**Hand-over after the customer visit: survey boat for culverts and bridges**

The customer inspects culverts, piers and bridge girders, and builds its own field equipment. It wants a small uncrewed boat that carries sensors where people can't safely wade. It will repair and re-rig the boats itself. Volume is ten a year.

**What it carries (theirs, fixed)**
- Lidar: 65 × 65 × 60 mm, 265 g, four M3 on 48 × 36 mm. It needs 100 cm² of metal in open air.
- Zoom camera: 230 g, body 44 × 64 × 48 mm. It must look straight up and 15° below level, sweep 300° round, and correct 30° of roll either way, at 90°/s.
- Round stern camera: 56 mm across, 70 g.
- Echo sounder: 50 mm across, 130 g.
- Position and heading are needed at standstill, and position also under a deck where no satellite is seen.

**Targets**
- Afloat, fully equipped: at most 15 kg, 1.6 m long and 1.2 m wide.
- At most 450 mm above the water and 250 mm below it.
- Nothing longer than 1.3 m in the van.
- Two hours a charge at 1 m/s, on 14.4 V and 80 W.
- Holds against a 1.5 m/s stream and turns on the spot.
- One hole below the waterline must not sink it.
- Survives a submerged stone at 1 m/s. Silt and weed are normal.
- Electronics housings to IP67, in air up to 30 °C.
- Antennas and other fittings that stick out take a 20 N knock.
- Lidar and zoom camera come off without tools.

**Our side**
We are a small-batch instrument and light-craft maker. We and our regular suppliers cover machining, sheet metal, welding, moulding, casting, composites, plastics forming, printing, cutting, finishing and electronics assembly.

---

## Loads worked out from the brief

I expect 12.5 kg afloat and use the 15 kg limit for handling loads. The governing cases are:

- a flooded hull;
- the whole boat lifted by one tube, 147 N;
- a stone under the hull at 1 m/s;
- a 20 N knock on an antenna.

Drag fully equipped is estimated at 17 N at 1 m/s, so about 17 × 1.5² = 38 N at 1.5 m/s.

## Buoyancy where the weight lies

| Choice | Option, at the brief's limits | Result |
|---|---|---|
| Hull | One moulded hull, 1.6 m | Needs a joint through the shell to fit the van, and a large mould for ten boats |
| Hull | Two 80 mm tubes, 1.6 m | 15.4 litres; a flooded half leaves 11.6, under 12.5 kg |
| Hull | Two 100 mm tubes, 1.6 m | About 24 litres, enough, but centred amidships while the weight lies aft |
| Hull | **Two 80 mm tubes, 1.4 m, with two 0.7 m floats** | 19.8 litres; a flooded half leaves 16.4 |
| Steering | One thruster and a rudder | No steering at standstill |
| Steering | **Two thrusters, 610 mm apart** | Turns on the spot |
| Camera | Open gimbal, three sealed joints | Seal drag at every joint |
| Camera | **Dry gimbal under a dome** | Static seals only |

The main box is centred 357 mm aft of amidships and the dome 198 mm. The floats sit 340 mm aft and 68 mm below the pontoon axis. With water at that axis they are sunk, and the boat displaces 6.4 + 6.7 = 13.1 litres, centred about 165 mm aft. Sliding the payload bridges along their rails trims the rest.

Each pontoon parts amidships. A 71.8 mm spigot enters a 72 mm socket, and each half is sealed by itself. The thruster's 56 mm wide collar grips both halves. With the bow sections drawn off, the port rail and the stern span 1,162 mm.

## A frame of tubes and clamps

Three 20 × 1 mm cross tubes join the hulls. Lifting by the middle of one gives 147 × 524 / 4 / 270 mm³ = 71 MPa, under half of 6063-T6's yield of 170 MPa. A 15 × 1 mm rail spans 749 mm between saddles. Lifted alone it sees 147 × 749 / 4 / 144 mm³ = 191 MPa, which leaves 6063-T6 no margin, so the rails are 7075-T6, which yields above 450 MPa.

Two bridges carry the lidar and the dome. Four thumb screws release each from the rails.

A 12 mm tubular skid passes 7 mm below each thruster guard. Its 24° ramp lifts the hull over a stone. The force is estimated at 210 to 370 N, with at most 165 MPa in the tube, still to be tested.

## Thrusters that run wet

Silt wears a shaft seal, so there is none. A flooded outrunner turns in phenolic bushes and is cooled by the water. It gives 0.32 N·m at 3,500 rpm, or 0.32 × 367 = 117 W at the shaft. The 76 mm propeller runs in a 78 mm duct behind a weed guard. Thrust is estimated at 37 N each. The two propellers are of opposite hand.

## Pointing the camera

Three equal direct-drive joints rate 0.08 N·m, 0.12 at peak. There is no reducer, so there is no backlash.

- **Pan:** about 0.65 kg at a 60 mm radius of gyration, brought to 90°/s in 0.2 s, needs 0.018 N·m.
- **Roll:** the camera's 24 mm offset alone would need 0.23 × 9.81 × 0.024 = 0.054 N·m. The tilt motor on the other side balances most of it.
- **Tilt:** the 7 mm offset makes 0.016 N·m, which the lens counters.

Each joint has two 12 × 18 × 4 mm bearings at 12 mm centres. The roll joint loads them most: 0.45 kg hung 60 mm out gives about 22 N on each. The links that carry motors are 6 mm aluminium for stiffness. Pins and dogs stop each joint before its leads wind up.

## Dry boxes that shed heat

Printed walls may seep, so the housings are sealed with epoxy and painted. Lids press sponge gaskets under over-centre latches.

Plastic walls hold heat in, so the main sources get metal to the air:

- Packs and speed controllers sit on an aluminium tray that shuts a window in the main box's floor, with fins below.
- The computer's spreader reaches through the lidar box to the deck and a 2.3 K/W sink: 15 W × 2.3 = 35 K, or 65 °C in 30 °C air before any sun, to be held against the computer's limit.
- The lidar's 160 × 100 mm plate leaves about 115 cm² in the air around the lidar.

## Pieces, materials and processes

At ten boats a year I use stock tube, sheet and prints, and keep forming tools to the dome.

| Pieces | Material | Process and what it asks |
|---|---|---|
| Hull tubes | ASA, 80 × 1.5 | Sawn; the bore varies, so plugs leave a glue gap |
| Bulkheads, spigots | ABS | Turned |
| Nose cones, propellers | Tough resin | Resin printed, open end up |
| Cross and bridge tubes, antenna bar, sonar strut | 6063-T6 | Sawn, anodised |
| Rails; skids | 7075-T6; 6061-T6 | Sawn; bent in one plane |
| Saddles, float arms, stands, ducts, brackets | ASA | Filament printed; collars and arms with layers along the load |
| Boxes, lids, dome tub, radio pod | ASA | Filament printed, sealed, painted; the main box and its lid white |
| Thruster bushes; shaft collars | Phenolic laminate; stainless 316 | Turned |
| Gimbal links | 5052-H32, 6 mm | Laser-cut, two of the three bent; motor holes finished in a jig |
| Gimbal bases and bells; shafts | 6061-T6; 7075-T6 | Turned |
| Tray, deck, plates, clamp ring, straps | 5052-H32 | Laser-cut, some bent |
| Gaskets | EPDM sponge | Laser-cut |
| Dome; its seat | Acrylic; ABS | Formed over a plug; routed |
| Bridge jaws | Acetal | Milled |
| Power board | FR4 | Etched, with 3 oz copper for the packs' current |

Bought: motors, bearings, packs, electronics, latches, plugs, heat sinks and fasteners.

## Power and leads

Two 14.4 V, 7 Ah packs hold 202 Wh. Each feeds one thruster through its own fuse and relay, and diodes join both to the electronics. The stop button opens both relays. Each kind of circuit has its own plug size or pin count, so leads can't be swapped between kinds. Up to ten gimbal leads pass through each hollow shaft, in liners of 8 mm bore. Two satellite antennas, 316 mm apart, give heading at standstill. The lidar's computer keeps position under a deck.

## Assembly and service

1. Bond and leak-test the hull sections.
2. Slide on saddles, arms and floats, then fit the thrusters.
3. Thread the box feet and the sonar clamp on the cross tubes, join the hulls with these, pin the skids, and only then tighten the saddles.
4. Fit the rails, the echo sounder and the wired main box.
5. Clamp the payloads to their bridges, set the bridges on the rails, plug in and trim afloat.

Charging is through a socket. Opening the main box means lifting off the dome's bridge first, since its tube passes 3 mm above the lid.

## Check against the brief

- **Mass, 15 kg:** 12.5 kg estimated; to be weighed.
- **Length and width:** met, 1.40 m of 1.6 and 1.00 m of 1.2 over the float clamps.
- **Height and draught:** met with water at the pontoon axis, 391 mm of 450 and 189 mm of 250.
- **Van, 1.3 m:** met, 1.16 m.
- **Two hours at 1 m/s on 80 W, 14.4 V:** the voltage is met. Endurance and power are missed on estimate: thrusters 72 W plus electronics 45 W make 117 W, or 202 / 117 = 1.7 h. As thruster power falls with the cube of speed, two hours needs about 0.9 m/s, and 80 W about 0.8 m/s. Before release the packs must grow to 10 Ah each, which gives 288 / 117 = 2.5 h; their room in the main box and their mass have to be worked out. Can you accept 117 W at 1 m/s?
- **1.5 m/s stream:** 38 N of drag against 74 N at standstill. Thrust falls with speed and the skids take about 5%; to be tested.
- **Turning on the spot:** 2 × 37 × 0.305 = 23 N·m at most, as a reversed thruster pushes less; to be tested.
- **One hole:** not shown. A holed float leaves 6.7 litres on its side, which balance only 5.2 on the other: 11.9 in all, under 12.5 kg, so the main box could dip. The hull tubes need foam; heel and trim are then to be worked out and tested.
- **Stone, silt and weed:** to be tested. The echo sounder hangs between the skids, 125 mm below the pontoon axis, and needs a guard or a mount that swings back.
- **IP67:** to be tested, also with warm, crept lids.
- **30 °C air:** to be tested. In dead calm and full sun the packs could reach 65 °C under dark grey paint, so the autopilot eases thrust from 55 °C. That doesn't keep the sun out, so the main box and its lid are painted white; the packs' temperature under white has still to be worked out.
- **20 N knock:** about 10 MPa across the print layers behind a rod antenna, by estimate, and 14 MPa in the radio pod; to be tested. The satellite antennas and the stern camera are not yet calculated.
- **Camera travel:** met between stops: 92.8° up, 22.8° down, 345° round, ±37.8° roll. Straight up leaves 2.8° to the stop, and the controller's margin must be set within that. The view 15° below level is missed dead ahead, where the lidar hides it from about 3° down, and thin antennas cross it astern. With the gap between the pan stops astern, every 300° sweep would cross the lidar. The gimbal is therefore turned half round on its dampers, so that the gap lies ahead and one 300° sweep clears the lidar; the camera then can't pan across the bow. The blind view ahead stays open: does it suit your work, or must the lidar sit lower? The 90°/s is within the motors' rating; to be tested.
- **Lidar's metal:** met, about 115 cm² for the 100 asked.
- **Heading and position:** equipment fitted; accuracy to be tested.
- **Removal by hand:** met, four thumb screws a bridge and hand-tightened plugs.
- **Stern camera and echo sounder:** fitted, in a 56 mm cup and on a 50 mm holder.
- **Your own repairs:** clamped and screwed pieces come apart with hand tools; bonded hull sections, bridge stands and gimbal joints are replaced whole.

One more point awaits your answer: the dome shadows about 50° of the lidar's view astern.

The changes called for above aren't in the model yet: it still has the 7 Ah packs, hollow hull tubes and an unguarded echo sounder.

design.py (build123d, millimetres) builds the pieces and their assembly, and ends with product, the parts list, where each made piece names the folder of its shop programs. Its other words: bodies: what moves as one, the first standing still; joins: how the copies of a body hold; joints: a tree, each at 0 in the pose drawn; holds_by: the pair that keeps a setting, or hand, or load; stops: copies that meet at the end of a range; followers: pushed along until they touch; cables: drawn only; order: each copy with the way it comes from, and how far; show: about six seconds of the product at work; comes_out: pulls right out; yearly: how many are made in a year; spec: the ratings, loads, sizes and flows of such a product; drives: what moves each axis; tools: tool points with their payload; balances: it walks, flies, swims or balances. Part 1 of 5:

FILE: design.py
import math

from build123d import *


# Boat-type survey drone, long form. The bow, with the lidar, is -x; port is -y.
# Heights are measured from the pontoons' axis.
AXIS_Z = 189  # pontoon axis above the underside of the skids
PLAY = 0.3  # a printed bore over its tube
SLIT = 2  # of a pinch collar: it grips with up to 0.55 of play, and shuts before a hand can overstrain it
SPLIT = 1.2  # between the halves of a thruster's collar
LEAD_IN = 0.6

# Pontoons and floats
HULL_Y, HULL_LENGTH, HULL_D = 305, 1400, 80
HULL_WALL = 1.5
HULL_BORE = HULL_D - 2 * HULL_WALL
CONE_LENGTH, CONE_TIP_D = 90, 47
CONE_SPIGOT, CONE_WALL, DISC_T = 20, 1.6, 1.5  # a disc seals the tube behind each cone
BOND_LINE = 0.5  # for gap-filling polyurethane: the bore of extruded pipe strays from 76.2 to 77.3
PLUG_D, PLUG_LENGTH, PLUG_FLANGE, PLUG_WALL = HULL_BORE - 2 * BOND_LINE, 43, 2, 2  # bonded bulkheads
SOCKET_D, SPIGOT_D, SPIGOT_LENGTH = 72, 71.8, 38  # joint between the halves of a pontoon
PONTOON_TUBE = HULL_LENGTH / 2 - CONE_LENGTH - PLUG_FLANGE
FLOAT_LENGTH, FLOAT_X, FLOAT_OUT, FLOAT_DROP = 700, 340, 140, 68
FLOAT_TUBE = FLOAT_LENGTH - 2 * CONE_LENGTH

# Frame
COLLAR_R, SADDLE_W, ARM_W = 44, 44, 50
SADDLE_LUG, ARM_LUG, FLOAT_LUG = 135, 35, 200  # degrees from inboard, over the top
LUG_HALF, SKIN = 9, 2.5  # SKIN: what a pocket leaves
COLLAR_LAND = 8  # a collar bears on a land at each end of its bore
ARM_X, ARM_COLLAR_R = (162, 552), 45
ARCH_OUT, ARCH_Z, ARCH_R, ARCH_T = 88, -34, 45, 20
CROSS_D, CROSS_Z, CROSS_X = 20, 34, (-245, 210, 504)
SOCKET_FLOOR, SOCKET_MOUTH, SOCKET_KNOB, SOCKET_HALF = 43, 110, 70, 17
RAIL_D, RAIL_Z, RAIL_LENGTH = 15, 82, 1000
RAIL_X = {-1: 40, 1: 95}  # middle of the port and the starboard rail
RISER_R, RISER_BACK, RISER_SCREW = 12, 24, 15
BLOCK_NUT = (16, 10, 5)  # spreads the wing screw's pull
TEE_NUT, TEE_BARREL = (12, 16, 1.5), (6.5, 7.5)  # goes in from a tube's bore, so that its thumb screw pushes its flange against the wall
KNOB_BOSS = (24, 20, 2.5)  # the flared seat under that thumb screw
TUBE_WALL = 1
CROSS_LENGTH = 2 * (HULL_Y - SOCKET_FLOOR)

# Payload bridges
BRIDGE_D, BRIDGE_Z, BRIDGE_PITCH = 18, 163, 118
LIDAR_BRIDGE_X, DOME_X = -115, 198
STAND_W, STAND_TOP, STAND_FACE, STAND_T = 150, 93, 7, 14  # from the rail's axis
HEAD_DEPTH, HEAD_H, HEAD_NOTCH, HEAD_WEB = 46, 28, 92, 20
SHELF_OUT, SHELF_IN, SHELF_T = 38, 42, 11
HOOK_X, HOOK_W, HOOK_T = 33, 16, 4.5
JAW_GAP, TOE, TOE_Z = 4, 5, -6  # the jaw's toe lies in the hooks; the thumb screws spring it shut
TUBE_END = 16  # a bridge tube ends so far inboard of the rail
CLAMP_Y, CLAMP_LENGTH, CLAMP_W, CLAMP_T, CLAMP_LEDGE = 159, 170, 24, 14, 22
CLAMP_GAP, CLAMP_CORNER = 0.8, 3
CLAMP_HEAD, CLAMP_NUT, DECK_NUT = 4.5, 8.5, 1.6  # screw heads and nuts lie so deep
CLAMP_POCKET, NUT_SLOT = (BRIDGE_PITCH - 48, CLAMP_W - 2 * SKIN, CLAMP_CORNER), (13, 8.3, CLAMP_CORNER)
DECK_Z = BRIDGE_Z + CLAMP_T
DECK_HOLES = [(x, y) for x in (-20, 20) for y in (-134, 134)]
DECK_W, DECK_LENGTH, DECK_T = 100, 286, 2

# Boxes: the length and width of their walls, their height to the rim, and their corner
BOX = (268, 268, 60, 5)
LIDAR_BOX = (206, 156, 50, 12)
BOX_X, BOX_Z = (CROSS_X[1] + CROSS_X[2]) / 2, 80
BOX_WALL, BAND_OUT, BAND_IN, BAND_H, LID_OUT, LID_H = 2, 3, 3, 8, 5, 11
GASKET_W, GASKET_T, GROOVE_W, GROOVE_DEPTH = 4, 5, 4.6, 5.5  # soft self-adhesive closed-cell sponge, drawn free
LID_GASKET_W = 3  # the sponge under a lid is narrower, so that it bends the lid less
TONGUE_W, TONGUE_H, RIM_GAP = 3.6, 2.1, 0.3  # a lid's tongue squeezes the sponge about 28%, at 38 kPa and 20 to 30 N a latch
CAMBER, LIDAR_CAMBER = 0.5, 0.5  # on a lid's unlatched sides the tongue is bowed as far as the sponge bends them
CORNER_RISE, RISE_FROM = 0.4, 70  # the main lid's corners overhang its latches and give way too, so its tongue rises toward them
LIP_BEAD = 5  # runs all round the main lid's lip
LATCH_PIVOT, LATCH_KNEE, LATCH_PIN = (-15, 8), (-22, 8), 2.5  # up from the rim and out from the wall; the pull passes 1.5 inside the pivot
LATCH_HALF, LATCH_T, LATCH_PLAY, LATCH_FOOT = 8, 1, 0.2, 1.5
LATCH_SWING, HOOK_SWING = 100, 115
KEEPER_OUT, KEEPER_W, KEEPER_DEPTH = 1.5, 2.4, 1.6  # the groove in a lid that takes a latch's claw
GUARD_X, GUARD_T, GUARD_OUT, GUARD_H = 12.5, 2, 9, 22  # ribs on both sides of a latch
LID_LIP, PAD_DEPTH = 10, 10.5  # the lip stiffens a lid's unlatched sides; pads and ribs keep screw holes blind
FOOT_Y, FOOT_W, FOOT_REACH, FOOT_POST, FOOT_SCREW_Y = 100, 30, 33, 20, 8
PLUG_Z, BOW_PLUGS, SIDE_PLUG_X, PLUG_TAIL = 37, (-105, -35, 35, 105), 93, 72
THRUSTER_PLUG_Z = 35
CONNECTORS = {  # SP series: size, pins, their diameter, amperes a pin. A plug fits only the socket of its own circuit
    "Thruster": (21, 3, 3, 30), "Supply": (17, 2, 1.5, 10), "Data": (17, 4, 1, 5), "Sounder": (17, 7, 1, 5), "Dome": (17, 10, 0.7, 3),
}
CIRCUITS = ("Thruster", "Supply", "Data", "Thruster", "Sounder", "Dome")  # the bow wall from port, then the port and the starboard wall
LIDAR_BOX_X, LIDAR_X = -100, -48
LIDAR_W, LIDAR_H = 65, 60
LIDAR_PLATE, LIDAR_PLATE_X = (160, 100, 3), -5  # the Mid-360 asks for 3 mm of metal with 100 cm2 in the air
PLATE_ROOM, GROMMET_BOSS = 0.8, 18  # the plate lies in a closed recess of the lid and seals nothing; it has room to grow
PLATE_SCREWS = [(LIDAR_X + x, y) for x in (-24, 24) for y in (-40, 40)]  # flush, into blind inserts close by the lidar
LIDAR_HOLES = [(x, y) for x in (-24, 24) for y in (-18, 18)]  # Livox Mid-360 foot
LIDAR_PLUG_Z, GROMMET_X = 14, 52
GROMMET_HOLE, GROMMET_WALL = 9, 3
LIDAR_FEET = [(x, y) for x in (-28, 28) for y in (-55, 55)]
# The computer's heat spreader reaches through a window in the floor and is screwed to the deck, which has a heat sink in the open air under it
COMPUTER_Z, SPREADER, SPREADER_PLATE = 14, 40, (3, 2)  # the plate lies so far under the board, and is so thick
SPREADER_HOLES = [(x, y) for x in (-14, 14) for y in (-10, 10)]
SEALING_WASHER = (3.1, 7, 0, 1)
FLOOR_WINDOW, FLOOR_COLLAR, FLOOR_SEAL, FLOOR_SEAL_W, FLOOR_RIB = 44, 72, 57, 5, 4
SINK, SINK_BASE, SINK_FINS, SINK_PITCH = (66, 124, 24), 2.5, 10, 10
COMPUTER_HOLES = [(x, y) for x in (-46, 46) for y in (-29, 29)]

# Tray and what stands on it
# The tray shuts a window in the box's floor, and sheds the heat of packs, speed controllers and converters through fins in the open air under it
TRAY, TRAY_T, TRAY_Z = (244, 250, 8), 2, 10
TRAY_TOP = TRAY_Z + TRAY_T
TRAY_SEAL, CURB_W, TRAY_GROOVE = (144, 225, 0, 12), GROOVE_W + 2 * BOX_WALL, 2.2  # the gasket's middle line, on a curb; the tray seats on the curb and squeezes the sponge 27%
TRAY_HOLES = [(x * 81.5, y) for x in (-1, 1) for y in (-100, -28, 28, 100)] + [(x, y * 119.5) for x in (-35, 35) for y in (-1, 1)]
TRAY_HOLE, RIB_T, RIB_TOP = 4, 2, 7.5  # the holes let the tray grow and shrink against the box
FIN_T, FIN_PITCH, FIN_H, FINS, FIN_LENGTH = 0.3, 10, 34, 18, 130
CLINCH_HOLE, CLINCH_SHANK, STANDOFF_D = 4.2, 0.9, 5.4
LEAK_SENSOR, LEAK_AT = (20, 14, 4), (102, -49)
PACK, PACK_Y, PAD_T, PAD_SQUEEZED = (148, 68, 20), 80, 3, 2  # a foam pad under the strap presses the pack on its thermal pad
HEAT_PAD, HEAT_PAD_SQUEEZED = (140, 64, 1.5), 1.2
PACK_TOP = HEAT_PAD_SQUEEZED + PACK[2]
STRAP_W, STRAP_T, STRAP_R, STRAP_HALF, STRAP_END, STRAP_HOLE = 30, 1.5, 1.5, 74.5, 90, 85
WING_W, WING_HALF, WING_DROP = 24, 34.5, 12  # the strap's wings keep the pack from sliding sideways
BOARD, BOARD_X, BOARD_LIFT = (112, 88, 1.6), -27, 6
BOARD_HOLES = [(x, y) for x in (-51, 51) for y in (-39, 39)]
TEST_PAD, TEST_HOLE = (20, -1.5), 1.5
XT60_PITCH, VH_PITCH, XH_PITCH = 7.2, 3.96, 2.5
CHANNEL_Y = (-22, 22)  # the port and the starboard pack have a channel each
CHANNEL_PLUGS = {("J1", "J2"): ((16, 12), 0, XT60_PITCH), ("J3", "J4"): ((-42, 0), 270, XT60_PITCH), ("J10", "J11"): ((1.5, 8), 0, XH_PITCH)}
BOARD_PLUGS = {  # middle, the way from pin 1 to pin 2, and their distance
    **{name: ((x, y + middle), turn, pitch) for names, ((x, y), turn, pitch) in CHANNEL_PLUGS.items() for name, middle in zip(names, CHANNEL_Y)},
    **{name: ((47, y), turn, VH_PITCH) for name, y, turn in (("J5", 9, 0), ("J6", 21, 0), ("J7", -3, 0), ("J8", -15, 0), ("J9", -28, 180))},
}
MODULES = {  # size, and where each stands
    "Speed controller": ((26, 40, 10), [(-107, -90), (-107, 90)]),
    "Converter 12 V": ((26, 26, 12), [(-104, -23)]),
    "Converter 5 V": ((26, 26, 10), [(-104, 23)]),
    "Autopilot": ((39, 54, 17), [(58, 0)]),
    "Satellite receiver": ((30, 56, 10), [(100, 0)]),
    "Telemetry radio": ((26, 40, 10), [(107, -90)]),
    "Control receiver": ((22, 32, 9), [(104, 90)]),
}
EAR, EAR_T = 5, 2
LIFT = {"Autopilot": BOARD_LIFT}  # over the window, units stand on blind standoffs
ETHERNET, BOX_ETHERNET, TUB_ETHERNET = (32, 20, 10), (94, 49), (-10, 80)

# Stern fittings, from the box's stern wall
BAR_D, BAR_OUT, BAR_Z, BAR_LENGTH, BAR_ARM_Y, BAR_ARM_W = 18, 127, 152, 362, 40, 16
GNSS_Y, GNSS_D, GNSS_SEAT, GNSS_TOP = 158, 28, 45, 104
HOLDER_W, HOLDER_T, HOLDER_R, HOLDER_TOP, HOLDER_SCREWS, HOLDER_WINDOW = 52, 8, 18, 61, 38, 27
HOLDER_SLOT, HOLDER_DRAIN = (11, 18), 3  # the slot passes a fitted SMA plug
CUP_OUT, CUP_R, CUP_Z, CUP_H, CUP_FOOT_H = 89, 31, 92, 36, 30
ROD_Y, COAX_Y, STERN_GLAND_Z = 112, 62, 34
JACK_WALL, JACK_HOLE, JACK_WASHER = 7, 6.6, (6.4, 12, 0, 1)  # behind each SMA jack the wall is so thick
JACK_OUT = JACK_WASHER[3] + 8.5  # a plug stops 1.5 short of the jack's nut
JACK_LENGTH, JACK_BACK = JACK_WALL + JACK_OUT, JACK_WALL + 6
SONAR_Y, STRUT_OUT, STRUT_LENGTH, STRUT_TOP = 25, 24, 160, 75  # under water
SONAR_KNOB_Z, STRUT_PITCH, STRUT_SETTINGS, STRUT_DRAIN = 22, 20, 4, 30
TIE_Y, TIE_DROP = -165, 15  # holds the sounder's lead under the middle cross tube

# Dome
TUB_R, TUB_H, TUB_WALL, TUB_LIP = 132, 52, 2, 3
TAPE = 0.1  # under what is stuck on a printed floor
SEAT_R, SEAT_BORE_R, SEAT_T = 160, 126, 8
SEAT_GROOVE_R, SEAT_GROOVE_W, SEAT_GROOVE_DEPTH = 141.5, 15, 5.5  # lightens the seat from below
DOME_R, DOME_H, DOME_T, DOME_FLANGE_T, DOME_BLEND = 146, 152, 1.6, 1.6, 3
DOME_SCREW_R, DOME_SCREWS, RING_BORE_R, RING_T = 154, 12, 150, 1.5
SPONGE_T, SPACER_T, SPACER_D = 3, 2, 5  # the dome's and the pod's gaskets are squeezed down to spacers round the screws
FLANGE_SPACER = (4.5, 3.6)  # passes through the dome's flange and takes the screw's pull, so the acrylic bears only the sponge
PANEL_R, VENT_ANGLE, GLAND_ANGLE, PANEL_Z, VENT_Y = 134, -45, 55, 17, 22
POD_W, POD_SHOULDER, POD_NOSE, POD_NOSE_W, POD_H, POD_WALL, POD_Z, POD_JACK_Y = 110, 44, 78, 52, 26, 2, 2, 42
POD_FLANGE_W, POD_LAND = POD_W + 22, 5
# The video transmitter is screwed to an aluminium plate that shuts a window in the pod's floor; a tongue under the tub adds to its face in the air
TRANSMITTER, TRANSMITTER_X, COOLER_T, COOLER_BEND = (40, 36, 14), 42, 1.5, 1.5
COOLER_TONGUE, COOLER_DROOP = (50, 70), 20
COOLER_GASKET, COOLER_WINDOW = (68, 48, 8), (TRANSMITTER[0] + 2, TRANSMITTER[1] + 2, 2)
COOLER_HOLES = [(TRANSMITTER_X + x, y) for x in (-28, 28) for y in (-14, 14)]
TRANSMITTER_HOLES = [(x, 0) for x in (-13, 13)]
CONTROLLER_AT, CONTROLLER_Z = (-78, -10), 30
CONTROLLER_HOLES = [(x, y) for x in (-21, 21) for y in (-21, 21)]

# Gimbal: three equal direct-drive joints, their insides
GIMBAL_Z = 139  # the axes meet so far above the tub's underside
DAMPER_XY, DAMPER_Z, DAMPER_H, DAMPER_D = 50, 11, 10, 10
MOTOR_D, MOTOR_L, MOTOR_PCD, MOTOR_FLANGE = 42, 25, 32, 5
MOTOR_WIRE_R, MOTOR_WIRE_ANGLE, MOTOR_WIRE_D = 14.5, 60, 3
STATOR_Z, STATOR_L, STATOR_BORE, STATOR_D = 7, 10, 20, 35
BELL_Z, BELL_BORE, BELL_HUB = 6, 39, 14
BEARING, BEARING_SPAN = (12, 18, 4), 12  # 6701, from middle to middle
SHAFT_TAIL, SHAFT_PILOT, SHAFT_BORE = 7.5, 6, 9
LINER_BORE, LINER_L, LINER_FLANGE = 8, 5, (11.6, 1.5)  # a bush with a rounded mouth in each end of a shaft
CLIP_D, CLIP_OUT, CLIP_T, CLIP_Z = 10.9, 14.4, 1, -1.9  # crescent ring for a 12 mm shaft
MAGNET = (BEARING[0] + 0.1, 15.5, -5, -2.5)
SPRING_T, SPRING_SQUEEZE = 0.15, 0.2  # a bowed washer on the clip preloads both bearings while their inner rings are bonded
MOUNT_T, ENCODER_T, LINK_W, PLATE_ARM_W = 6, 1, 30, 10
OUTPUT_T, PILOT_BORE, PILOT_D = MOUNT_T, BELL_HUB, BELL_HUB - 0.2
YOKE_BEND, ARM_BEND, CRADLE_T = 25, 16, 7
STOP_R, STOP_PIN, DOG, DOG_Z, DOG_DEPTH = 24, (4, 30), (2, 10), 22.5, 5  # dogs in a bell meet a pin in the link behind it
DOG_HOLES = (70, 160, 200)
HARD_STOPS = {  # about a joint's axis: where its pin stands, how its bell is clocked, and which of the bell's holes have a dog
    "pan": (45, 155, DOG_HOLES[:1]), "roll": (90, -25, DOG_HOLES[:2]), "tilt": (0, -170, DOG_HOLES[::2]),
}
PAN_Z = DAMPER_Z + DAMPER_H + MOUNT_T
ROLL_X, TILT_Y = 78, 46  # the motors' mounting faces from where the axes meet
CAMERA, CAMERA_X, CAMERA_Y = (44, 64, 48), 7, 24  # off the axes, to balance its lens and the tilt motor
CAMERA_SOCKET = (16, 7, 3)  # under the camera
LENS_D, LENS_LENGTH = 40, 28

# Thrusters, along their own z from bow to stern; under water
THRUSTER_X, THRUSTER_DROP = 70, 118
THRUSTER_COLLAR_W, THRUSTER_COLLAR_R, THRUSTER_COLLAR_BORE = 56, 45, HULL_D + 0.06
HUB_R, BASE_L, TUBE_L, BUSH_D, BUSH_L, BUSH_FLANGE, PROP_SHAFT_D = 20, 15, 31, 8, 5, 1, 5
DUCT_Z, DUCT_END, DUCT_BORE_R, DUCT_R, GUARD_R = 9, 53, 39, 49, 52
PAD_R, PAD_Z, PAD_SQUARE, ARM_END_R, ARM_SCREW_Z = 53, 31, 19, 43, 13.5
ROTOR_Z, ROTOR_END, ROTOR_D, ROTOR_SCREW_R = 16, 36, 35, 9
PROP_R, PROP_PITCH, PROP_BLADES, PROP_END = 38, 70, 3, 39
LEAD_R, LEAD_HOLE, BASE_FLOOR, NOSE_L, TAIL_Z = 13, 6.8, 8, 30, PROP_END + 2
SHAFT_COLLAR_D, SHAFT_COLLAR_L, SHAFT_END, SHAFT_FLAT = 14, 6, -9, 2
LEAD_D, PHASE_D, LEAD_CLIP_X, LEAD_CLIP_T = 6.3, 2.6, -9, 1.2
CAP_RIB_W, CAP_RIB_FOOT, CAP_RIB_KNEE = 10, 24, (30, 40)  # the rib between the screws of a thruster's cap

# A skid, pinned under the bow and the middle saddle, lifts the hull over a stone and carries it ashore; it stays clear of the thruster
SKID_D, SKID_BEND, SKID_END, SKID_DRAIN = 12, 48, 10, 3
SKID_PIN_DROP, SKID_PIN_HOLE, SKID_SOLE = 58, 4.2, (30, 105)
SKID_DROP = AXIS_Z - SKID_D / 2
SKID_CORNERS = [Vector(CROSS_X[0], 0, -SKID_PIN_DROP), *(Vector(x, 0, -SKID_DROP) for x in SKID_SOLE), Vector(CROSS_X[1], 0, -SKID_PIN_DROP)]
FORK_HALF, FORK_TIP, FORK_RIB_R = 12, 9, 52  # each saddle has a fork for a skid, and a rib that takes its load round to the socket

# Fasteners
CLEAR = {3: 3.4, 4: 4.5, 5: 5.5}
NUT = {3: (5.5, 2.4), 4: (7, 3.2), 5: (8, 4.7)}  # across flats, height
INSERT = {3: 5, 4: 6, 5: 6}  # length
PILOT = 2.3  # for a 2.9 tapping screw
KNOB_TIP_R = 1.9
COUNTERSINK = 6.72  # for ISO 10642 M3

UP, DOWN, AFT, FORE, STARBOARD, PORT = (0, 0, 1), (0, 0, -1), (1, 0, 0), (-1, 0, 0), (0, 1, 0), (0, -1, 0)
SIDES = (-1, 1)
ON_BASE = (Align.CENTER, Align.CENTER, Align.MIN)
UNDER = (Align.CENTER, Align.CENTER, Align.MAX)


# A seat is a place on a face, with its z pointing out of the piece.
def seat(x, y, z, way=UP):
    return Plane((x, y, z), x_dir=AFT if way[0] == 0 else STARBOARD, z_dir=way).location


def sunk(seats, depth):
    return [s * Pos(0, 0, -depth) for s in seats]


def behind(seats, depth):
    """The seats on the far face of a wall of that depth."""
    return [s * Rot(180, 0, 0) for s in sunk(seats, depth)]


def polar(radius, angle):
    return radius * math.cos(math.radians(angle)), radius * math.sin(math.radians(angle))


def ring_of(radius, count, z=0, way=UP, start=0):
    return [seat(*polar(radius, start + 360 * k / count), z, way) for k in range(count)]


def lug_seats(angle, radius, xs, hand=1, centre=(0, 0)):
    """Screw seats on the pinch lug of a collar about x."""
    return [Pos(0, *centre) * Rot(angle, 0, 0) * seat(x, radius, hand * LUG_HALF, (0, 0, hand)) for x in xs]


def wall_seat(box, way, along, z):
    """A seat on a box's wall; its y points up."""
    x, y = (way[0] * box[0] / 2, along) if way[0] else (along, way[1] * box[1] / 2)
    return Plane((x, y, z), x_dir=(-way[1], way[0], 0), z_dir=way).location


def tub_seat(angle, along, z):
    return Rot(0, 0, angle) * seat(PANEL_R, along, z, AFT)


SADDLE_SCREWS = lug_seats(SADDLE_LUG, COLLAR_R + 7, (-10, 10))
SOCKET_SEAT = seat(0, SOCKET_KNOB, CROSS_Z + SOCKET_HALF)
SOCKET_TEE = seat(0, SOCKET_KNOB, CROSS_Z)
RISER_SEAT = seat(0, RISER_SCREW, RAIL_Z + RISER_R)
RISER_NUT = 18  # under the wing screw's seat
FORK_SCREW = seat(0, -FORK_HALF, -SKID_PIN_DROP, PORT)
ARM_SCREWS = lug_seats(ARM_LUG, COLLAR_R + 6, (-14, 14)) + lug_seats(FLOAT_LUG, COLLAR_R + 6, (-14, 14), -1, (-FLOAT_OUT, -FLOAT_DROP))
COLLAR_SCREWS = [seat(x, y * (THRUSTER_COLLAR_R + 6), LUG_HALF) for x in (-17, 17) for y in SIDES]
LEAD_CLIP_SEATS = {s: seat(0, s * (THRUSTER_COLLAR_R + 12), -LUG_HALF / 2, (0, s, 0)) for s in SIDES}
PAD_SCREWS = [seat(THRUSTER_X + x * PAD_SQUARE / 2, y * PAD_SQUARE / 2, PAD_R - THRUSTER_DROP + 7) for x in SIDES for y in SIDES]
PAD_INSERTS = [seat(x * PAD_SQUARE / 2, PAD_R, PAD_Z + z * PAD_SQUARE / 2, STARBOARD) for x in SIDES for z in SIDES]
DUCT_SCREWS = [Rot(0, 0, 45 + 90 * k) * seat(GUARD_R, 0, ARM_SCREW_Z, AFT) for k in range(4)]
NOSE_SCREWS = ring_of(13.5, 2, -6, DOWN)
PROP_SCREWS = ring_of(ROTOR_SCREW_R, 2, PROP_END)
STAND_KNOBS = [seat(x * 62, 32, SHELF_T) for x in SIDES]
CLAMP_KNOBS = [seat(x * (BRIDGE_PITCH / 2 + 17), 0, CLAMP_T) for x in SIDES]
CLAMP_SCREWS = [seat(x * (BRIDGE_PITCH / 2 - 17), 0, CLAMP_T - CLAMP_HEAD) for x in SIDES]
FOOT_KNOB = lug_seats(0, 23, (0,))
FOOT_SCREWS = [seat(x * FOOT_SCREW_Y, -FOOT_REACH, BOX_Z - CROSS_Z - 10, DOWN) for x in SIDES]
BOX_FEET = [seat(x * (CROSS_X[2] - FOOT_REACH - BOX_X), y * FOOT_Y + k * FOOT_SCREW_Y, 0, DOWN) for x in SIDES for y in SIDES for k in SIDES]
SOCKETS = [wall_seat(BOX, FORE, y, THRUSTER_PLUG_Z if kind == "Thruster" else PLUG_Z) for y, kind in zip(BOW_PLUGS, CIRCUITS)]
SOCKETS += [wall_seat(BOX, way, SIDE_PLUG_X, PLUG_Z) for way in (PORT, STARBOARD)]
ROD_JACKS = [wall_seat(BOX, AFT, s * ROD_Y, PLUG_Z) for s in SIDES]
COAX_JACKS = [wall_seat(BOX, AFT, s * COAX_Y, STERN_GLAND_Z) for s in SIDES]
STERN_GLAND = wall_seat(BOX, AFT, 0, STERN_GLAND_Z)
SWITCH_SEAT, STOP_SEAT, VENT_SEAT = (wall_seat(BOX, STARBOARD, x, PLUG_Z) for x in (-100, 40, -45))
ARM_INSERTS = [wall_seat(BOX, AFT, s * BAR_ARM_Y, z) for s in SIDES for z in (12, 30)]
CUP_INSERTS = [wall_seat(BOX, AFT, s * 21, CUP_Z - BOX_Z + CUP_FOOT_H / 2) for s in SIDES]
BOX_LATCHES = [wall_seat(BOX, way, s * y, BOX[2]) for way, y in ((AFT, 87), (FORE, 70)) for s in SIDES]
LIDAR_LATCHES = [wall_seat(LIDAR_BOX, way, s * 50, LIDAR_BOX[2]) for way in (AFT, FORE) for s in SIDES]
LATCH_SCREWS = [Pos(x * 3.5, -21, LATCH_FOOT) for x in SIDES]
LIDAR_GLANDS = [wall_seat(LIDAR_BOX, AFT, s * 22, 22) for s in SIDES]
LIDAR_VENT = wall_seat(LIDAR_BOX, STARBOARD, 50, 22)
SPREADER_TAPS = [seat(x, y, -COMPUTER_Z, DOWN) for x, y in SPREADER_HOLES]
BAR_ARM_SCREW = lug_seats(-90, 18, (0,), 1, (BAR_OUT, BAR_Z))
HOLDER_SEATS = [seat(x * HOLDER_SCREWS / 2, y * HOLDER_SCREWS / 2, BAR_D / 2 + HOLDER_T) for x in SIDES for y in SIDES]
HOLDER_SET_SCREWS = [seat(0, s * (GNSS_D / 2 + 8), HOLDER_TOP - 7, (0, s, 0)) for s in SIDES]
CUP_SCREWS = [seat(CUP_OUT, s * 18, CUP_Z, DOWN) for s in SIDES]
SONAR_PINCH = lug_seats(180, 20, (0,), -1)
SONAR_KNOB = seat(0, STRUT_OUT + RAIL_D / 2 + 7, SONAR_KNOB_Z, STARBOARD)
SONAR_TEE = seat(0, STRUT_OUT, SONAR_KNOB_Z, STARBOARD)
SONAR_SCREWS = ring_of(18, 2, 5)
VENTS = [tub_seat(VENT_ANGLE, s * VENT_Y, PANEL_Z) for s in SIDES]
TUB_GLAND = tub_seat(GLAND_ANGLE, 0, PANEL_Z)
POD_INSERTS = [tub_seat(0, s * (POD_W / 2 + 6), POD_Z + POD_H / 2 + z) for s in SIDES for z in (-6, 6)]
POD_JACKS = [seat(POD_SHOULDER, s * POD_JACK_Y, POD_H / 2, AFT) for s in SIDES]
POD_SEAT = tub_seat(0, 0, POD_Z + POD_H / 2)
COOLER_INSERTS = [seat(x, y, 0, DOWN) for x, y in COOLER_HOLES]
TRANSMITTER_TAPS = [seat(x, y, 0, DOWN) for x, y in TRANSMITTER_HOLES]
DAMPERS = [seat(x * DAMPER_XY, y * DAMPER_XY, DAMPER_Z) for x in SIDES for y in SIDES]
DOME_SEATS = ring_of(DOME_SCREW_R, DOME_SCREWS, start=15)
MOTOR_SCREWS = ring_of(MOTOR_PCD / 2, 3)
MOTOR_WIRE = seat(*polar(MOTOR_WIRE_R, MOTOR_WIRE_ANGLE), 0)
PAN, ROLL, TILT = seat(0, 0, PAN_Z - GIMBAL_Z), seat(ROLL_X, 0, 0, FORE), seat(0, -TILT_Y, 0, STARBOARD)
AXES = {"pan": PAN, "roll": ROLL, "tilt": TILT}
STOP_SEATS = {name: AXES[name] * Pos(*polar(STOP_R, angle)) for name, (angle, _, _) in HARD_STOPS.items()}
BELLS = {name: AXES[name] * Rot(0, 0, clock) for name, (_, clock, _) in HARD_STOPS.items()}
DOG_SEATS = {angle: Rot(0, 0, angle) * seat(MOTOR_D / 2, 0, DOG_Z, AFT) for angle in DOG_HOLES}
CAMERA_TAPS = [seat(0, y, CAMERA[2] / 2) for y in (-20, 6)]
CAMERA_SCREWS = [Pos(CAMERA_X, CAMERA_Y, CRADLE_T) * s for s in CAMERA_TAPS]
STRAP_SEATS = [seat(x * STRAP_HOLE, 0, STRAP_T) for x in SIDES]
CROSS_HOLES = [seat(0, -CROSS_D / 2, z, PORT) for z in (SOCKET_KNOB - SOCKET_FLOOR, CROSS_LENGTH - SOCKET_KNOB + SOCKET_FLOOR)]
STRUT_HOLES = [seat(RAIL_D / 2, 0, STRUT_LENGTH - STRUT_TOP + CROSS_Z + SONAR_KNOB_Z - k * STRUT_PITCH, AFT) for k in range(STRUT_SETTINGS)]
STRUT_HOLES += [seat(RAIL_D / 2, 0, STRUT_DRAIN, AFT)]


def module_holes(size):
    return [(0, s * (size[1] / 2 + EAR)) for s in SIDES]


def module_screws(*names):
    return [(x + u, y + v) for size, places in map(MODULES.get, names) for x, y in places for u, v in module_holes(size)]


TRAY_NUTS = module_screws(*(name for name in MODULES if name not in LIFT)) + [(x * STRAP_HOLE, y * PACK_Y) for x in SIDES for y in SIDES]
TRAY_STANDOFFS = module_screws(*LIFT) + [(BOARD_X + x, y) for x, y in BOARD_HOLES]
TRAY_WINDOWS = [(105, s * 90, 16, 28) for s in SIDES] + [(101, 0, 22, 48), (*LEAK_AT, 28, 16)]


# Features that many pieces share; each works on the part that is being built.
def hole(seats, d, depth):
    with Locations(*seats):
        Cylinder(d / 2, depth, align=UNDER, mode=Mode.SUBTRACT)


def boss(seats, d, depth):
    with Locations(*seats):
        Cylinder(d / 2, depth, align=UNDER)


def lead_in(seats, d, size=LEAD_IN):
    with Locations(*seats):
        Cone(d / 2, d / 2 + size, size, align=UNDER, mode=Mode.SUBTRACT)


def tube_bore(mouth, d, depth, through=False):
    hole([mouth], d + PLAY, depth)
    lead_in([mouth] + (behind([mouth], depth) if through else []), d + PLAY)


def insert_holes(seats, size, extra=2):
    hole(seats, size + 1, INSERT[size] + extra)


def nut_pockets(seats, size, depth):
    for s in seats:
        extrude(hexagon(NUT[size][0] + PLAY, Plane(s)), -depth, mode=Mode.SUBTRACT)


def pinch_holes(seats, size):
    hole(seats, CLEAR[size], 2 * LUG_HALF)
    nut_pockets(behind(seats, 2 * LUG_HALF), size, NUT[size][1])


def tee_seat(wall, tube_d):
    """The pocket for a tee nut, in a wall whose seat lies on the tube's axis, with its y along the tube."""
    width, length, flange = TEE_NUT
    block((-(width + PLAY) / 2, (width + PLAY) / 2), (-(length + PLAY) / 2, (length + PLAY) / 2), (0, tube_d / 2 + PLAY + flange), Mode.SUBTRACT, wall)
    hole(sunk([wall], -tube_d - TEE_BARREL[1]), TEE_BARREL[0], tube_d + TEE_BARREL[1])


def knob_boss(place):
    foot, crown, height = KNOB_BOSS
    with Locations(place):
        Cone(foot / 2, crown / 2, height, align=ON_BASE)


def countersinks(seats, depth):
    hole(seats, CLEAR[3], depth)
    lead_in(seats, 3, (COUNTERSINK - 3) / 2)


def block(xs, ys, zs, mode=Mode.ADD, at=Location()):
    with Locations(at * Pos(sum(xs) / 2, sum(ys) / 2, sum(zs) / 2)):
        Box(abs(xs[1] - xs[0]), abs(ys[1] - ys[0]), abs(zs[1] - zs[0]), mode=mode)


def hexagon(across, plane=Plane.XY):
    with BuildSketch(plane) as face:
        RegularPolygon(across / 2, 6, major_radius=False)
    return face.sketch


def outline(points, plane=Plane.XZ):
    """A face through corner points; a point in a list of its own is the middle of an arc."""
    with BuildSketch(plane) as face:
        with BuildLine():
            for last, this, following in zip(points[-1:] + points, points, points[1:] + points[:1]):
                if isinstance(this, list):
                    ThreePointArc(last, this[0], following)
                elif not isinstance(following, list):
                    Line(this, following)
        make_face()
    return face.sketch


def rounded(length, width, corner, z=0, at=(0, 0)):
    with BuildSketch(Plane.XY.offset(z)) as face:
        with Locations(at):
            RectangleRounded(length, width, corner)
    return face.sketch


def pinch_lug(angle, root, tip, width, centre=(0, 0)):
    """The lug of a collar about x; returns its place, for the slit."""
    place = Pos(0, *centre) * Rot(angle, 0, 0)
    nose = [(root, -LUG_HALF), (tip - 2, -LUG_HALF), (tip, 2 - LUG_HALF), (tip, LUG_HALF - 2), (tip - 2, LUG_HALF), (root, LUG_HALF)]
    extrude(place * outline(nose, Plane.YZ), width / 2, both=True)
    return place


def slit(place, tip, width):
    block((-width, width), (0, tip + 1), (-SLIT / 2, SLIT / 2), Mode.SUBTRACT, place)


def collar_bore(radius, width, centre=(0, 0)):
    """The bore of a collar about x, relieved between its lands."""
    bore, floor, land = (HULL_D + PLAY) / 2, radius - SKIN, width / 2 - COLLAR_LAND
    tube_bore(seat(width / 2, *centre, AFT), HULL_D, width, through=True)
    relief = [(-land, bore), (3 - land, floor), (land - 3, floor), (land, bore), (land, bore - 1), (-land, bore - 1)]
    revolve(Pos(0, *centre) * outline(relief), Axis((0, *centre), AFT), mode=Mode.SUBTRACT)


def pin_depth(tube_d):
    """How far past a tube's axis the tip of a thumb screw bears on the far wall."""
    return math.sqrt((tube_d / 2 - TUBE_WALL) ** 2 - KNOB_TIP_R**2)


# ---------------------------------------------------------------- hull
def tube(d, wall, length):
    with BuildPart() as part:
        with BuildSketch():
            Circle(d / 2)
            if wall:
                Circle(d / 2 - wall, mode=Mode.SUBTRACT)
        extrude(amount=length)
    return part.part


def make_pontoon_tube():
    return tube(HULL_D, HULL_WALL, PONTOON_TUBE)


def make_float_tube():
    return tube(HULL_D, HULL_WALL, FLOAT_TUBE)


def make_sealing_disc():
    return tube(PLUG_D, 0, DISC_T)


def make_cross_tube():
    """The sockets' thumb screws pass through its holes, which pins it, and press its far wall into the socket."""
    with BuildPart() as part:
        add(tube(CROSS_D, TUBE_WALL, CROSS_LENGTH))
        hole(CROSS_HOLES, CLEAR[5], CROSS_D / 2)
    return part.part


def make_rail():
    return tube(RAIL_D, TUBE_WALL, RAIL_LENGTH)


def make_bridge_tube():
    return tube(BRIDGE_D, TUBE_WALL, 2 * (HULL_Y - TUBE_END))


def make_antenna_bar():
    return tube(BAR_D, TUBE_WALL, BAR_LENGTH)


def make_sonar_strut():
    """The clamp's thumb screw passes one of the holes, which sets the depth, and presses on the far wall; the lowest hole drains."""
    with BuildPart() as part:
        add(tube(RAIL_D, TUBE_WALL, STRUT_LENGTH))
        hole(STRUT_HOLES, CLEAR[5], RAIL_D / 2)
    return part.part


SKID_WAYS = [(b - a).normalized() for a, b in zip(SKID_CORNERS, SKID_CORNERS[1:])]
SKID_PATH = [SKID_CORNERS[0] - SKID_WAYS[0] * SKID_END, *SKID_CORNERS[1:3], SKID_CORNERS[3] + SKID_WAYS[2] * SKID_END]
SKID_HOLES = [(SKID_CORNERS[0], SKID_PIN_HOLE), (Vector(sum(SKID_SOLE) / 2 - 6, 0, -SKID_DROP), SKID_DRAIN), (SKID_CORNERS[3], SKID_PIN_HOLE)]


def make_skid():
    """A ramp, a sole under the thruster and a strut; the hole in the sole drains it."""
    with BuildPart() as part:
        with BuildLine() as path:
            FilletPolyline(*SKID_PATH, radius=SKID_BEND)
        with BuildSketch(Plane(SKID_PATH[0], z_dir=SKID_WAYS[0])):
            Circle(SKID_D / 2)
            Circle(SKID_D / 2 - TUBE_WALL, mode=Mode.SUBTRACT)
        sweep(path=path.wire())
        for point, d in SKID_HOLES:
            hole([seat(point.X, SKID_D, point.Z, STARBOARD)], d, 2 * SKID_D)
    return part.part


def make_nose_cone():
    base, tip, spigot, knee = HULL_D / 2, CONE_TIP_D / 2, PLUG_D / 2, CONE_LENGTH - 14
    belly = ((base + tip) / 2 + 2, knee / 2)
    with BuildPart() as part:
        revolve(outline([
            (spigot - CONE_WALL, -CONE_SPIGOT), (spigot - LEAD_IN, -CONE_SPIGOT), (spigot, LEAD_IN - CONE_SPIGOT), (spigot, 0),
            (base, 0), [belly], (tip, knee), [(tip - 4.5, knee + 7.5)], (tip - 12, CONE_LENGTH), (0, CONE_LENGTH),
            (0, CONE_LENGTH - 3), (tip - 12, CONE_LENGTH - 3), (tip - CONE_WALL, knee - 1), [(belly[0] - CONE_WALL, belly[1])],
            (base - CONE_WALL - 1, 6), (spigot - CONE_WALL, 2)]), Axis.Z)
    return part.part


# Turned outlines, as radius and z; z = 0 is where the halves of a pontoon meet
BULKHEAD_OUTSIDE = [(PLUG_D / 2 - LEAD_IN, PLUG_LENGTH), (PLUG_D / 2, PLUG_LENGTH - LEAD_IN), (PLUG_D / 2, PLUG_FLANGE), (HULL_D / 2, PLUG_FLANGE), (HULL_D / 2, 0)]
BULKHEAD_INSIDE = [(SOCKET_D / 2 + LEAD_IN, 0), (SOCKET_D / 2, LEAD_IN), (SOCKET_D / 2, PLUG_LENGTH - PLUG_WALL), (0, PLUG_LENGTH - PLUG_WALL)]
SPIGOT_NOSE = [(SPIGOT_D / 2, 0), (SPIGOT_D / 2, 1 - SPIGOT_LENGTH), (SPIGOT_D / 2 - 1, -SPIGOT_LENGTH)]
SPIGOT_INSIDE = [(0, PLUG_WALL - SPIGOT_LENGTH), (SPIGOT_D / 2 - PLUG_WALL, PLUG_WALL - SPIGOT_LENGTH), (SPIGOT_D / 2 - PLUG_WALL, 4),
                 (SOCKET_D / 2, 8), (SOCKET_D / 2, PLUG_LENGTH)]


def turned(points):
    with BuildPart() as part:
        revolve(outline(points), Axis.Z)
    return part.part


def make_bulkhead():
    return turned(BULKHEAD_OUTSIDE + BULKHEAD_INSIDE + [(0, PLUG_LENGTH)])


def make_spigot():
    return turned(BULKHEAD_OUTSIDE + SPIGOT_NOSE + [(0, -SPIGOT_LENGTH)] + SPIGOT_INSIDE)


def saddle(riser):
    """A slit collar on the pontoon with a socket for a cross tube; x along the pontoon, +y inboard."""
    half, top, bottom, tip = SADDLE_W / 2, CROSS_Z + SOCKET_HALF, CROSS_Z - SOCKET_HALF + 3, COLLAR_R + 14
    with BuildPart() as part:
        Cylinder(COLLAR_R, SADDLE_W, rotation=(0, 90, 0))
        extrude(outline([(0, 0), (COLLAR_R - 6, bottom - 4), (SOCKET_FLOOR - 5, top), (0, top), (-13, COLLAR_R - 3)], Plane.YZ), half, both=True)
        section = [(-SOCKET_HALF, top - 2), (2 - SOCKET_HALF, top), (SOCKET_HALF - 2, top), (SOCKET_HALF, top - 2), (SOCKET_HALF, CROSS_Z - 2), [(0, bottom)], (-SOCKET_HALF, CROSS_Z - 2)]
        extrude(outline(section, Plane.XZ.offset(-SOCKET_MOUTH)), SOCKET_MOUTH - 20, dir=PORT)
        gusset = [(0, -COLLAR_R), polar(FORK_RIB_R, -80), [polar(FORK_RIB_R, -40)], (FORK_RIB_R, 0), (SOCKET_KNOB + 12, bottom + 2), (30, bottom + 2)]
        extrude(outline(gusset, Plane.YZ), 4, both=True)
        if riser:
            extrude(outline([(-RISER_R, 40), (RISER_BACK + 10, 40), (RISER_BACK + 10, top), [(RISER_BACK + 3, top + 3)], (RISER_BACK, top + 10),
                             (RISER_BACK, RAIL_Z + RISER_R), (0, RAIL_Z + RISER_R), [(polar(RISER_R, 135)[0], RAIL_Z + polar(RISER_R, 135)[1])],
                             (-RISER_R, RAIL_Z)], Plane.YZ), half, both=True)
            block((4 - half, half - 4), (4 - RISER_R, SOCKET_FLOOR), (top, RAIL_Z - 15), Mode.SUBTRACT)
            tube_bore(seat(half, 0, RAIL_Z, AFT), RAIL_D, SADDLE_W, through=True)
            slit(Pos(0, 0, RAIL_Z), RISER_BACK, SADDLE_W)
            hole([RISER_SEAT], CLEAR[5], RISER_NUT + 10)
            long, wide, high = (size + PLAY for size in BLOCK_NUT)
            block((-long / 2, long / 2), (-wide / 2, RISER_BACK - RISER_SCREW + 1), (-RISER_NUT - high, -RISER_NUT), Mode.SUBTRACT, RISER_SEAT)
        lug = pinch_lug(SADDLE_LUG, COLLAR_R - 4, tip, SADDLE_W)
        for x in (-half, -1.5, half - 3):  # ribs behind the lugs
            extrude(lug * outline([(COLLAR_R - 8, -23), (tip - 2, -LUG_HALF - 3), (tip + 2, -4), (tip + 2, 4), (tip - 2, LUG_HALF + 3), (COLLAR_R - 8, 23)],
                                  Plane.YZ.offset(x)), 3, dir=AFT)
        cheek = [(-half, 4 - COLLAR_R), (-half, -COLLAR_R - 3), (-FORK_TIP, -SKID_PIN_DROP - FORK_TIP), (FORK_TIP, -SKID_PIN_DROP - FORK_TIP), (half, -COLLAR_R - 3), (half, 4 - COLLAR_R)]
        extrude(outline(cheek), FORK_HALF, both=True)
        block((-half, half), (-(SKID_D + PLAY) / 2, (SKID_D + PLAY) / 2), (-COLLAR_R - 1, -SKID_DROP), Mode.SUBTRACT)
        hole([FORK_SCREW], SKID_PIN_HOLE, 2 * FORK_HALF)
        collar_bore(COLLAR_R, SADDLE_W)
        slit(lug, tip + 2, SADDLE_W)
        pinch_holes(SADDLE_SCREWS, 4)
        tube_bore(seat(0, SOCKET_MOUTH, CROSS_Z, STARBOARD), CROSS_D, SOCKET_MOUTH - SOCKET_FLOOR)
        knob_boss(SOCKET_SEAT)
        tee_seat(SOCKET_TEE, CROSS_D)
    return part.part


def make_rail_saddle():
    return saddle(riser=True)


def make_middle_saddle():
    return saddle(riser=False)


def make_float_arm():
    """Two slit collars and the arch between them; +y is inboard."""
    tip, half, float_at = COLLAR_R + 12, ARM_W / 2, (-FLOAT_OUT, -FLOAT_DROP)

    def arch(radius, angle):
        y, z = polar(radius, angle)
        return y - ARCH_OUT, z + ARCH_Z

    def groove(inset):
        radius, end = ARCH_R - 4 - inset, -30 - inset
        return [(end, ARCH_Z + radius), arch(radius, 90), [arch(radius, 135)], arch(radius, 180), (-ARCH_OUT - radius, -FLOAT_DROP), (end, -FLOAT_DROP)]

    inner = ARCH_R - ARCH_T
    with BuildPart() as part:
        extrude(outline([(-34, 26), [(-47, 15)], (-64, ARCH_Z + ARCH_R), arch(ARCH_R, 90), [arch(ARCH_R, 135)], arch(ARCH_R, 180),
                         arch(inner, 195), [arch(inner, 135)], arch(inner, 90), (-60, ARCH_Z + inner), [(-45, ARCH_Z + inner - 5)], (-33, -26)], Plane.YZ), half, both=True)
        extrude(outline(groove(0), Plane.YZ), 4, both=True, mode=Mode.SUBTRACT)  # a vee groove underneath
        for x in SIDES:
            loft([outline(groove(0), Plane.YZ.offset(4 * x)), outline(groove(half - 4), Plane.YZ.offset(half * x))], mode=Mode.SUBTRACT)
        with Locations((0, 0, 0), (0, *float_at)):
            Cylinder(ARM_COLLAR_R, ARM_W, rotation=(0, 90, 0))
        for angle, centre in ((ARM_LUG, (0, 0)), (FLOAT_LUG, float_at)):
            lug = pinch_lug(angle, COLLAR_R - 4, tip, ARM_W, centre)
            collar_bore(ARM_COLLAR_R, ARM_W, centre)
            slit(lug, tip, ARM_W)
        pinch_holes(ARM_SCREWS, 4)
    return part.part


def half_collar(way):
    """One half of the collar that joins a pontoon's halves, above (1) or below (-1) its axis."""
    half, reach = THRUSTER_COLLAR_W / 2, THRUSTER_COLLAR_R + 12
    root = math.sqrt(THRUSTER_COLLAR_R**2 - LUG_HALF**2)
    extrude(outline([(-reach, way * SPLIT / 2), (reach, way * SPLIT / 2), (reach, way * LUG_HALF), (root, way * LUG_HALF), [(0, way * THRUSTER_COLLAR_R)],
                     (-root, way * LUG_HALF), (-reach, way * LUG_HALF)], Plane.YZ), half, both=True)
    hole([seat(half, 0, 0, AFT)], THRUSTER_COLLAR_BORE, THRUSTER_COLLAR_W)
    lead_in([seat(half, 0, 0, AFT), seat(-half, 0, 0, FORE)], THRUSTER_COLLAR_BORE)
    pinch_holes(COLLAR_SCREWS, 4)


def make_thruster_cap():
    reach, (y, z) = THRUSTER_COLLAR_R + 12, CAP_RIB_KNEE
    with BuildPart() as part:
        for s in SIDES:
            rib = [(reach, 1), (reach, CAP_RIB_FOOT), (y + 8, z), (y - 10, z), (y - 10, 1)]
            extrude(outline([(s * u, v) for u, v in rib], Plane.YZ), CAP_RIB_W / 2, both=True)
        half_collar(1)
    return part.part

def make_thruster_saddle():
    """The lower half of the collar, with a solid strut that is raked aft to the duct's pad."""
    half, pad, top, end = THRUSTER_COLLAR_W / 2, PAD_R - THRUSTER_DROP, -HULL_D / 2 - 2, THRUSTER_X + 16
    with BuildPart() as part:
        extrude(outline([(-half, -30), (-half, top - 4), (half - 6, pad), (end, pad), (end, pad + 10), (THRUSTER_X - 16, top), (half, top), (half, -30)]), 15, both=True)
        half_collar(-1)
        hole(PAD_SCREWS, CLEAR[3], 7)
        hole(sunk(PAD_SCREWS, -25), 6.4, 25)
        hole(LEAD_CLIP_SEATS.values(), PILOT, 9)
    return part.part


# ---------------------------------------------------------------- thruster
def make_thruster_base():
    with BuildPart() as part:
        revolve(outline([(BUSH_D / 2, 0), (HUB_R, 0), (HUB_R, BASE_L), (HUB_R - 3, BASE_L), (HUB_R - 3, BASE_FLOOR), (7.5, BASE_FLOOR), (7.5, ROTOR_Z), (6, ROTOR_Z),
                         (6, TUBE_L - 0.4), (5.6, TUBE_L), (BUSH_D / 2, TUBE_L)]), Axis.Z)
        for k in range(4):
            arm = Rot(0, 0, 45 + 90 * k)
            extrude(arm * outline([(HUB_R - 1, 0), (ARM_END_R - 10, DUCT_Z), (ARM_END_R - 8, DUCT_Z + 9), (HUB_R + 4, BASE_L), (HUB_R - 1, BASE_L - 1)]), 2, both=True)
            block((ARM_END_R - 10, ARM_END_R), (-4, 4), (DUCT_Z, DUCT_Z + 9), at=arm)
        hole(sunk(DUCT_SCREWS, GUARD_R - ARM_END_R), PILOT, 8.5)
        hole(sunk(NOSE_SCREWS, 6), PILOT, BASE_FLOOR)
        hole([seat(0, LEAD_R, 0, DOWN)], LEAD_HOLE, BASE_FLOOR)
    return part.part


def make_thruster_nose():
    with BuildPart() as part:
        revolve(outline([(8, 0), (HUB_R, 0), (HUB_R, -8), [(15, -21)], (3, -NOSE_L), (0, -NOSE_L), (0, -19), (8, -11)]), Axis.Z)
        hole(NOSE_SCREWS, 3.2, 6)
        with BuildSketch(Plane.XY.offset(-6)):  # notches for the screws' heads and the lead
            with PolarLocations(LEAD_R + 10, 3, angular_range=270):
                SlotCenterToCenter(20, 7)
        extrude(amount=-NOSE_L, mode=Mode.SUBTRACT)
        hole([seat(0, LEAD_R, 0)], LEAD_HOLE, NOSE_L)
    return part.part


def make_duct():
    with BuildPart() as part:
        revolve(outline([(ARM_END_R - 1, DUCT_Z), (DUCT_R - 1, DUCT_Z), (DUCT_R, DUCT_Z + 1), (DUCT_R, 19), (ARM_END_R + 1, 28), (ARM_END_R, DUCT_END),
                         (DUCT_BORE_R + 2, DUCT_END), (DUCT_BORE_R, 40), (DUCT_BORE_R, DUCT_Z + 8), [(DUCT_BORE_R + 0.8, DUCT_Z + 3.7)]]), Axis.Z)
        revolve(outline([(HUB_R - SKIN, TAIL_Z), (HUB_R, TAIL_Z), (HUB_R, DUCT_END), [(14, DUCT_END + 14)], (2, DUCT_END + 24), (0, DUCT_END + 24),
                         (0, DUCT_END + 20), (HUB_R - SKIN, DUCT_END)]), Axis.Z)
        ring = (HUB_R + DUCT_BORE_R) / 2  # keeps fingers out of the outlet
        revolve(outline([(ring - 0.8, TAIL_Z), (ring + 0.8, TAIL_Z), (ring + 0.8, DUCT_END), (ring - 0.8, DUCT_END)]), Axis.Z)
        for k in range(4):
            block((HUB_R - 2, DUCT_BORE_R + 3), (-1.5, 1.5), (TAIL_Z, DUCT_END), at=Rot(0, 0, 90 * k))
            block((DUCT_BORE_R - 2, ARM_END_R + 0.2), (-4.2, 4.2), (DUCT_Z, DUCT_Z + 9), Mode.SUBTRACT, Rot(0, 0, 45 + 90 * k))
        extrude(seat(0, PAD_R, PAD_Z, STARBOARD) * rounded(30, 30, 5.5), -(PAD_R - DUCT_BORE_R - 1.5))
        insert_holes(PAD_INSERTS, 3)
        hole(DUCT_SCREWS, 3.2, GUARD_R - ARM_END_R)
    return part.part


def make_weed_guard():
    front = -22
    with BuildPart() as part:
        revolve(outline([(HUB_R + 1, front), (HUB_R + 5, front), (HUB_R + 5, front + 5), (HUB_R + 1, front + 5)]), Axis.Z)
        revolve(outline([(DUCT_R - 3, DUCT_Z - 6), (DUCT_R - 1, DUCT_Z - 6), (GUARD_R, DUCT_Z - 2), (GUARD_R, DUCT_Z), (DUCT_R - 3, DUCT_Z)]), Axis.Z)
        for radius, z in ((30, -14), (38, -5)):  # rings that leave no gap over 10 mm
            revolve(outline([(radius, z), (radius + 2, z), (radius + 2, z + 3), (radius, z + 3)]), Axis.Z)
        for k in range(8):
            extrude(Rot(0, 0, 22.5 + 45 * k) * outline([(HUB_R + 2, front), (HUB_R + 4.5, front), (DUCT_R - 1.5, DUCT_Z - 5.5), (DUCT_R - 1.5, DUCT_Z - 1),
                                                        (DUCT_R - 2.5, DUCT_Z - 1), (HUB_R + 2, front + 4.5)]), 1.5, both=True)
        for k in range(4):
            block((DUCT_R, GUARD_R), (-5, 5), (DUCT_Z - 1, ARM_SCREW_Z + 4.5), at=Rot(0, 0, 45 + 90 * k))
        hole(DUCT_SCREWS, 3.2, GUARD_R - DUCT_R)
    return part.part


def propeller(hand):
    """Three blades of even pitch on a hub that slips over the rotor; hand 1 is right-handed."""
    sections = ((HUB_R - 6, 20, 3), (26, 28, 2.4), (32, 30, 1.9), (PROP_R + 1, 22, 1.4))  # radius, chord, thickness
    with BuildPart() as blade:
        for radius, chord, thickness in sections:
            with BuildSketch(Plane.YZ.offset(radius)):
                with Locations((0, 28)):
                    lens = [(-chord / 2, -0.35), [(0, -thickness / 2)], (chord / 2, -0.35), (chord / 2, 0.35), [(0, thickness / 2)], (-chord / 2, 0.35)]
                    add(outline(lens, Plane.XY), rotation=hand * math.degrees(math.atan(PROP_PITCH / (2 * math.pi * radius))))
        loft()
        Cylinder(PROP_R, PROP_END, align=ON_BASE, mode=Mode.INTERSECT)
    with BuildPart() as part:
        boss([seat(0, 0, PROP_END)], 2 * HUB_R, PROP_END - ROTOR_Z)
        with PolarLocations(0, PROP_BLADES):
            add(blade.part)
        tube_bore(seat(0, 0, ROTOR_Z, DOWN), ROTOR_D, ROTOR_END - ROTOR_Z)
        countersinks(PROP_SCREWS, PROP_END - ROTOR_END)
    return part.part


def make_port_propeller():
    return propeller(-1)


def make_starboard_propeller():
    return propeller(1)


BUSH_BORE = PROP_SHAFT_D + 0.1  # closes in when the bush is pressed home
BUSH_OUTSIDE = [(BUSH_D / 2 - 0.3, BUSH_L), (BUSH_D / 2 + 0.03, BUSH_L - 0.5), (BUSH_D / 2 + 0.03, 0), (BUSH_D / 2 + 1.5, 0), (BUSH_D / 2 + 1.5, -BUSH_FLANGE)]
COLLAR_OUTSIDE = [(SHAFT_COLLAR_D / 2 - 0.4, SHAFT_COLLAR_L), (SHAFT_COLLAR_D / 2, SHAFT_COLLAR_L - 0.4), (SHAFT_COLLAR_D / 2, 0)]
COLLAR_BORE = PROP_SHAFT_D + 0.03


def make_bush():
    return turned(BUSH_OUTSIDE + [(BUSH_BORE / 2, -BUSH_FLANGE), (BUSH_BORE / 2, BUSH_L)])


def make_shaft_collar():
    with BuildPart() as part:
        revolve(outline(COLLAR_OUTSIDE + [(COLLAR_BORE / 2, 0), (COLLAR_BORE / 2, SHAFT_COLLAR_L)]), Axis.Z)
        hole([seat(SHAFT_COLLAR_D / 2, 0, SHAFT_COLLAR_L / 2, AFT)], 3, SHAFT_COLLAR_D / 2)
    return part.part


# ---------------------------------------------------------------- bridges
def rail_jaw(way):
    """The upper (1) or lower (-1) jaw of a stand's clamp on a rail along x; +y is inboard."""
    half, back, low, high = STAND_W / 2, STAND_FACE + STAND_T, way * JAW_GAP / 2, way * SHELF_T
    extrude(outline([(-SHELF_OUT, low), (back, low), (back, high), (2 - SHELF_OUT, high), (-SHELF_OUT, high - 2 * way)], Plane.YZ), half, both=True)
    for x in SIDES:
        block((x * (half - 25), x * half), (back - 1, SHELF_IN), (low, high))
    inner, outer = HOOK_X - HOOK_W / 2 - 2, HOOK_X + HOOK_W / 2 + 2
    for xs in ((SKIN - half, -outer), (-inner, inner), (outer, half - SKIN)):  # pockets in the joint face
        block(xs, (TOE + SKIN - SHELF_OUT, -RAIL_D / 2 - SKIN), (low, high - way * (SKIN + 1)), Mode.SUBTRACT)
    block((28 - half, half - 28), (RAIL_D / 2 + SKIN, back - SKIN), (low, high - way * (SKIN + 1)), Mode.SUBTRACT)
    hole(STAND_KNOBS, CLEAR[5], 2 * SHELF_T)
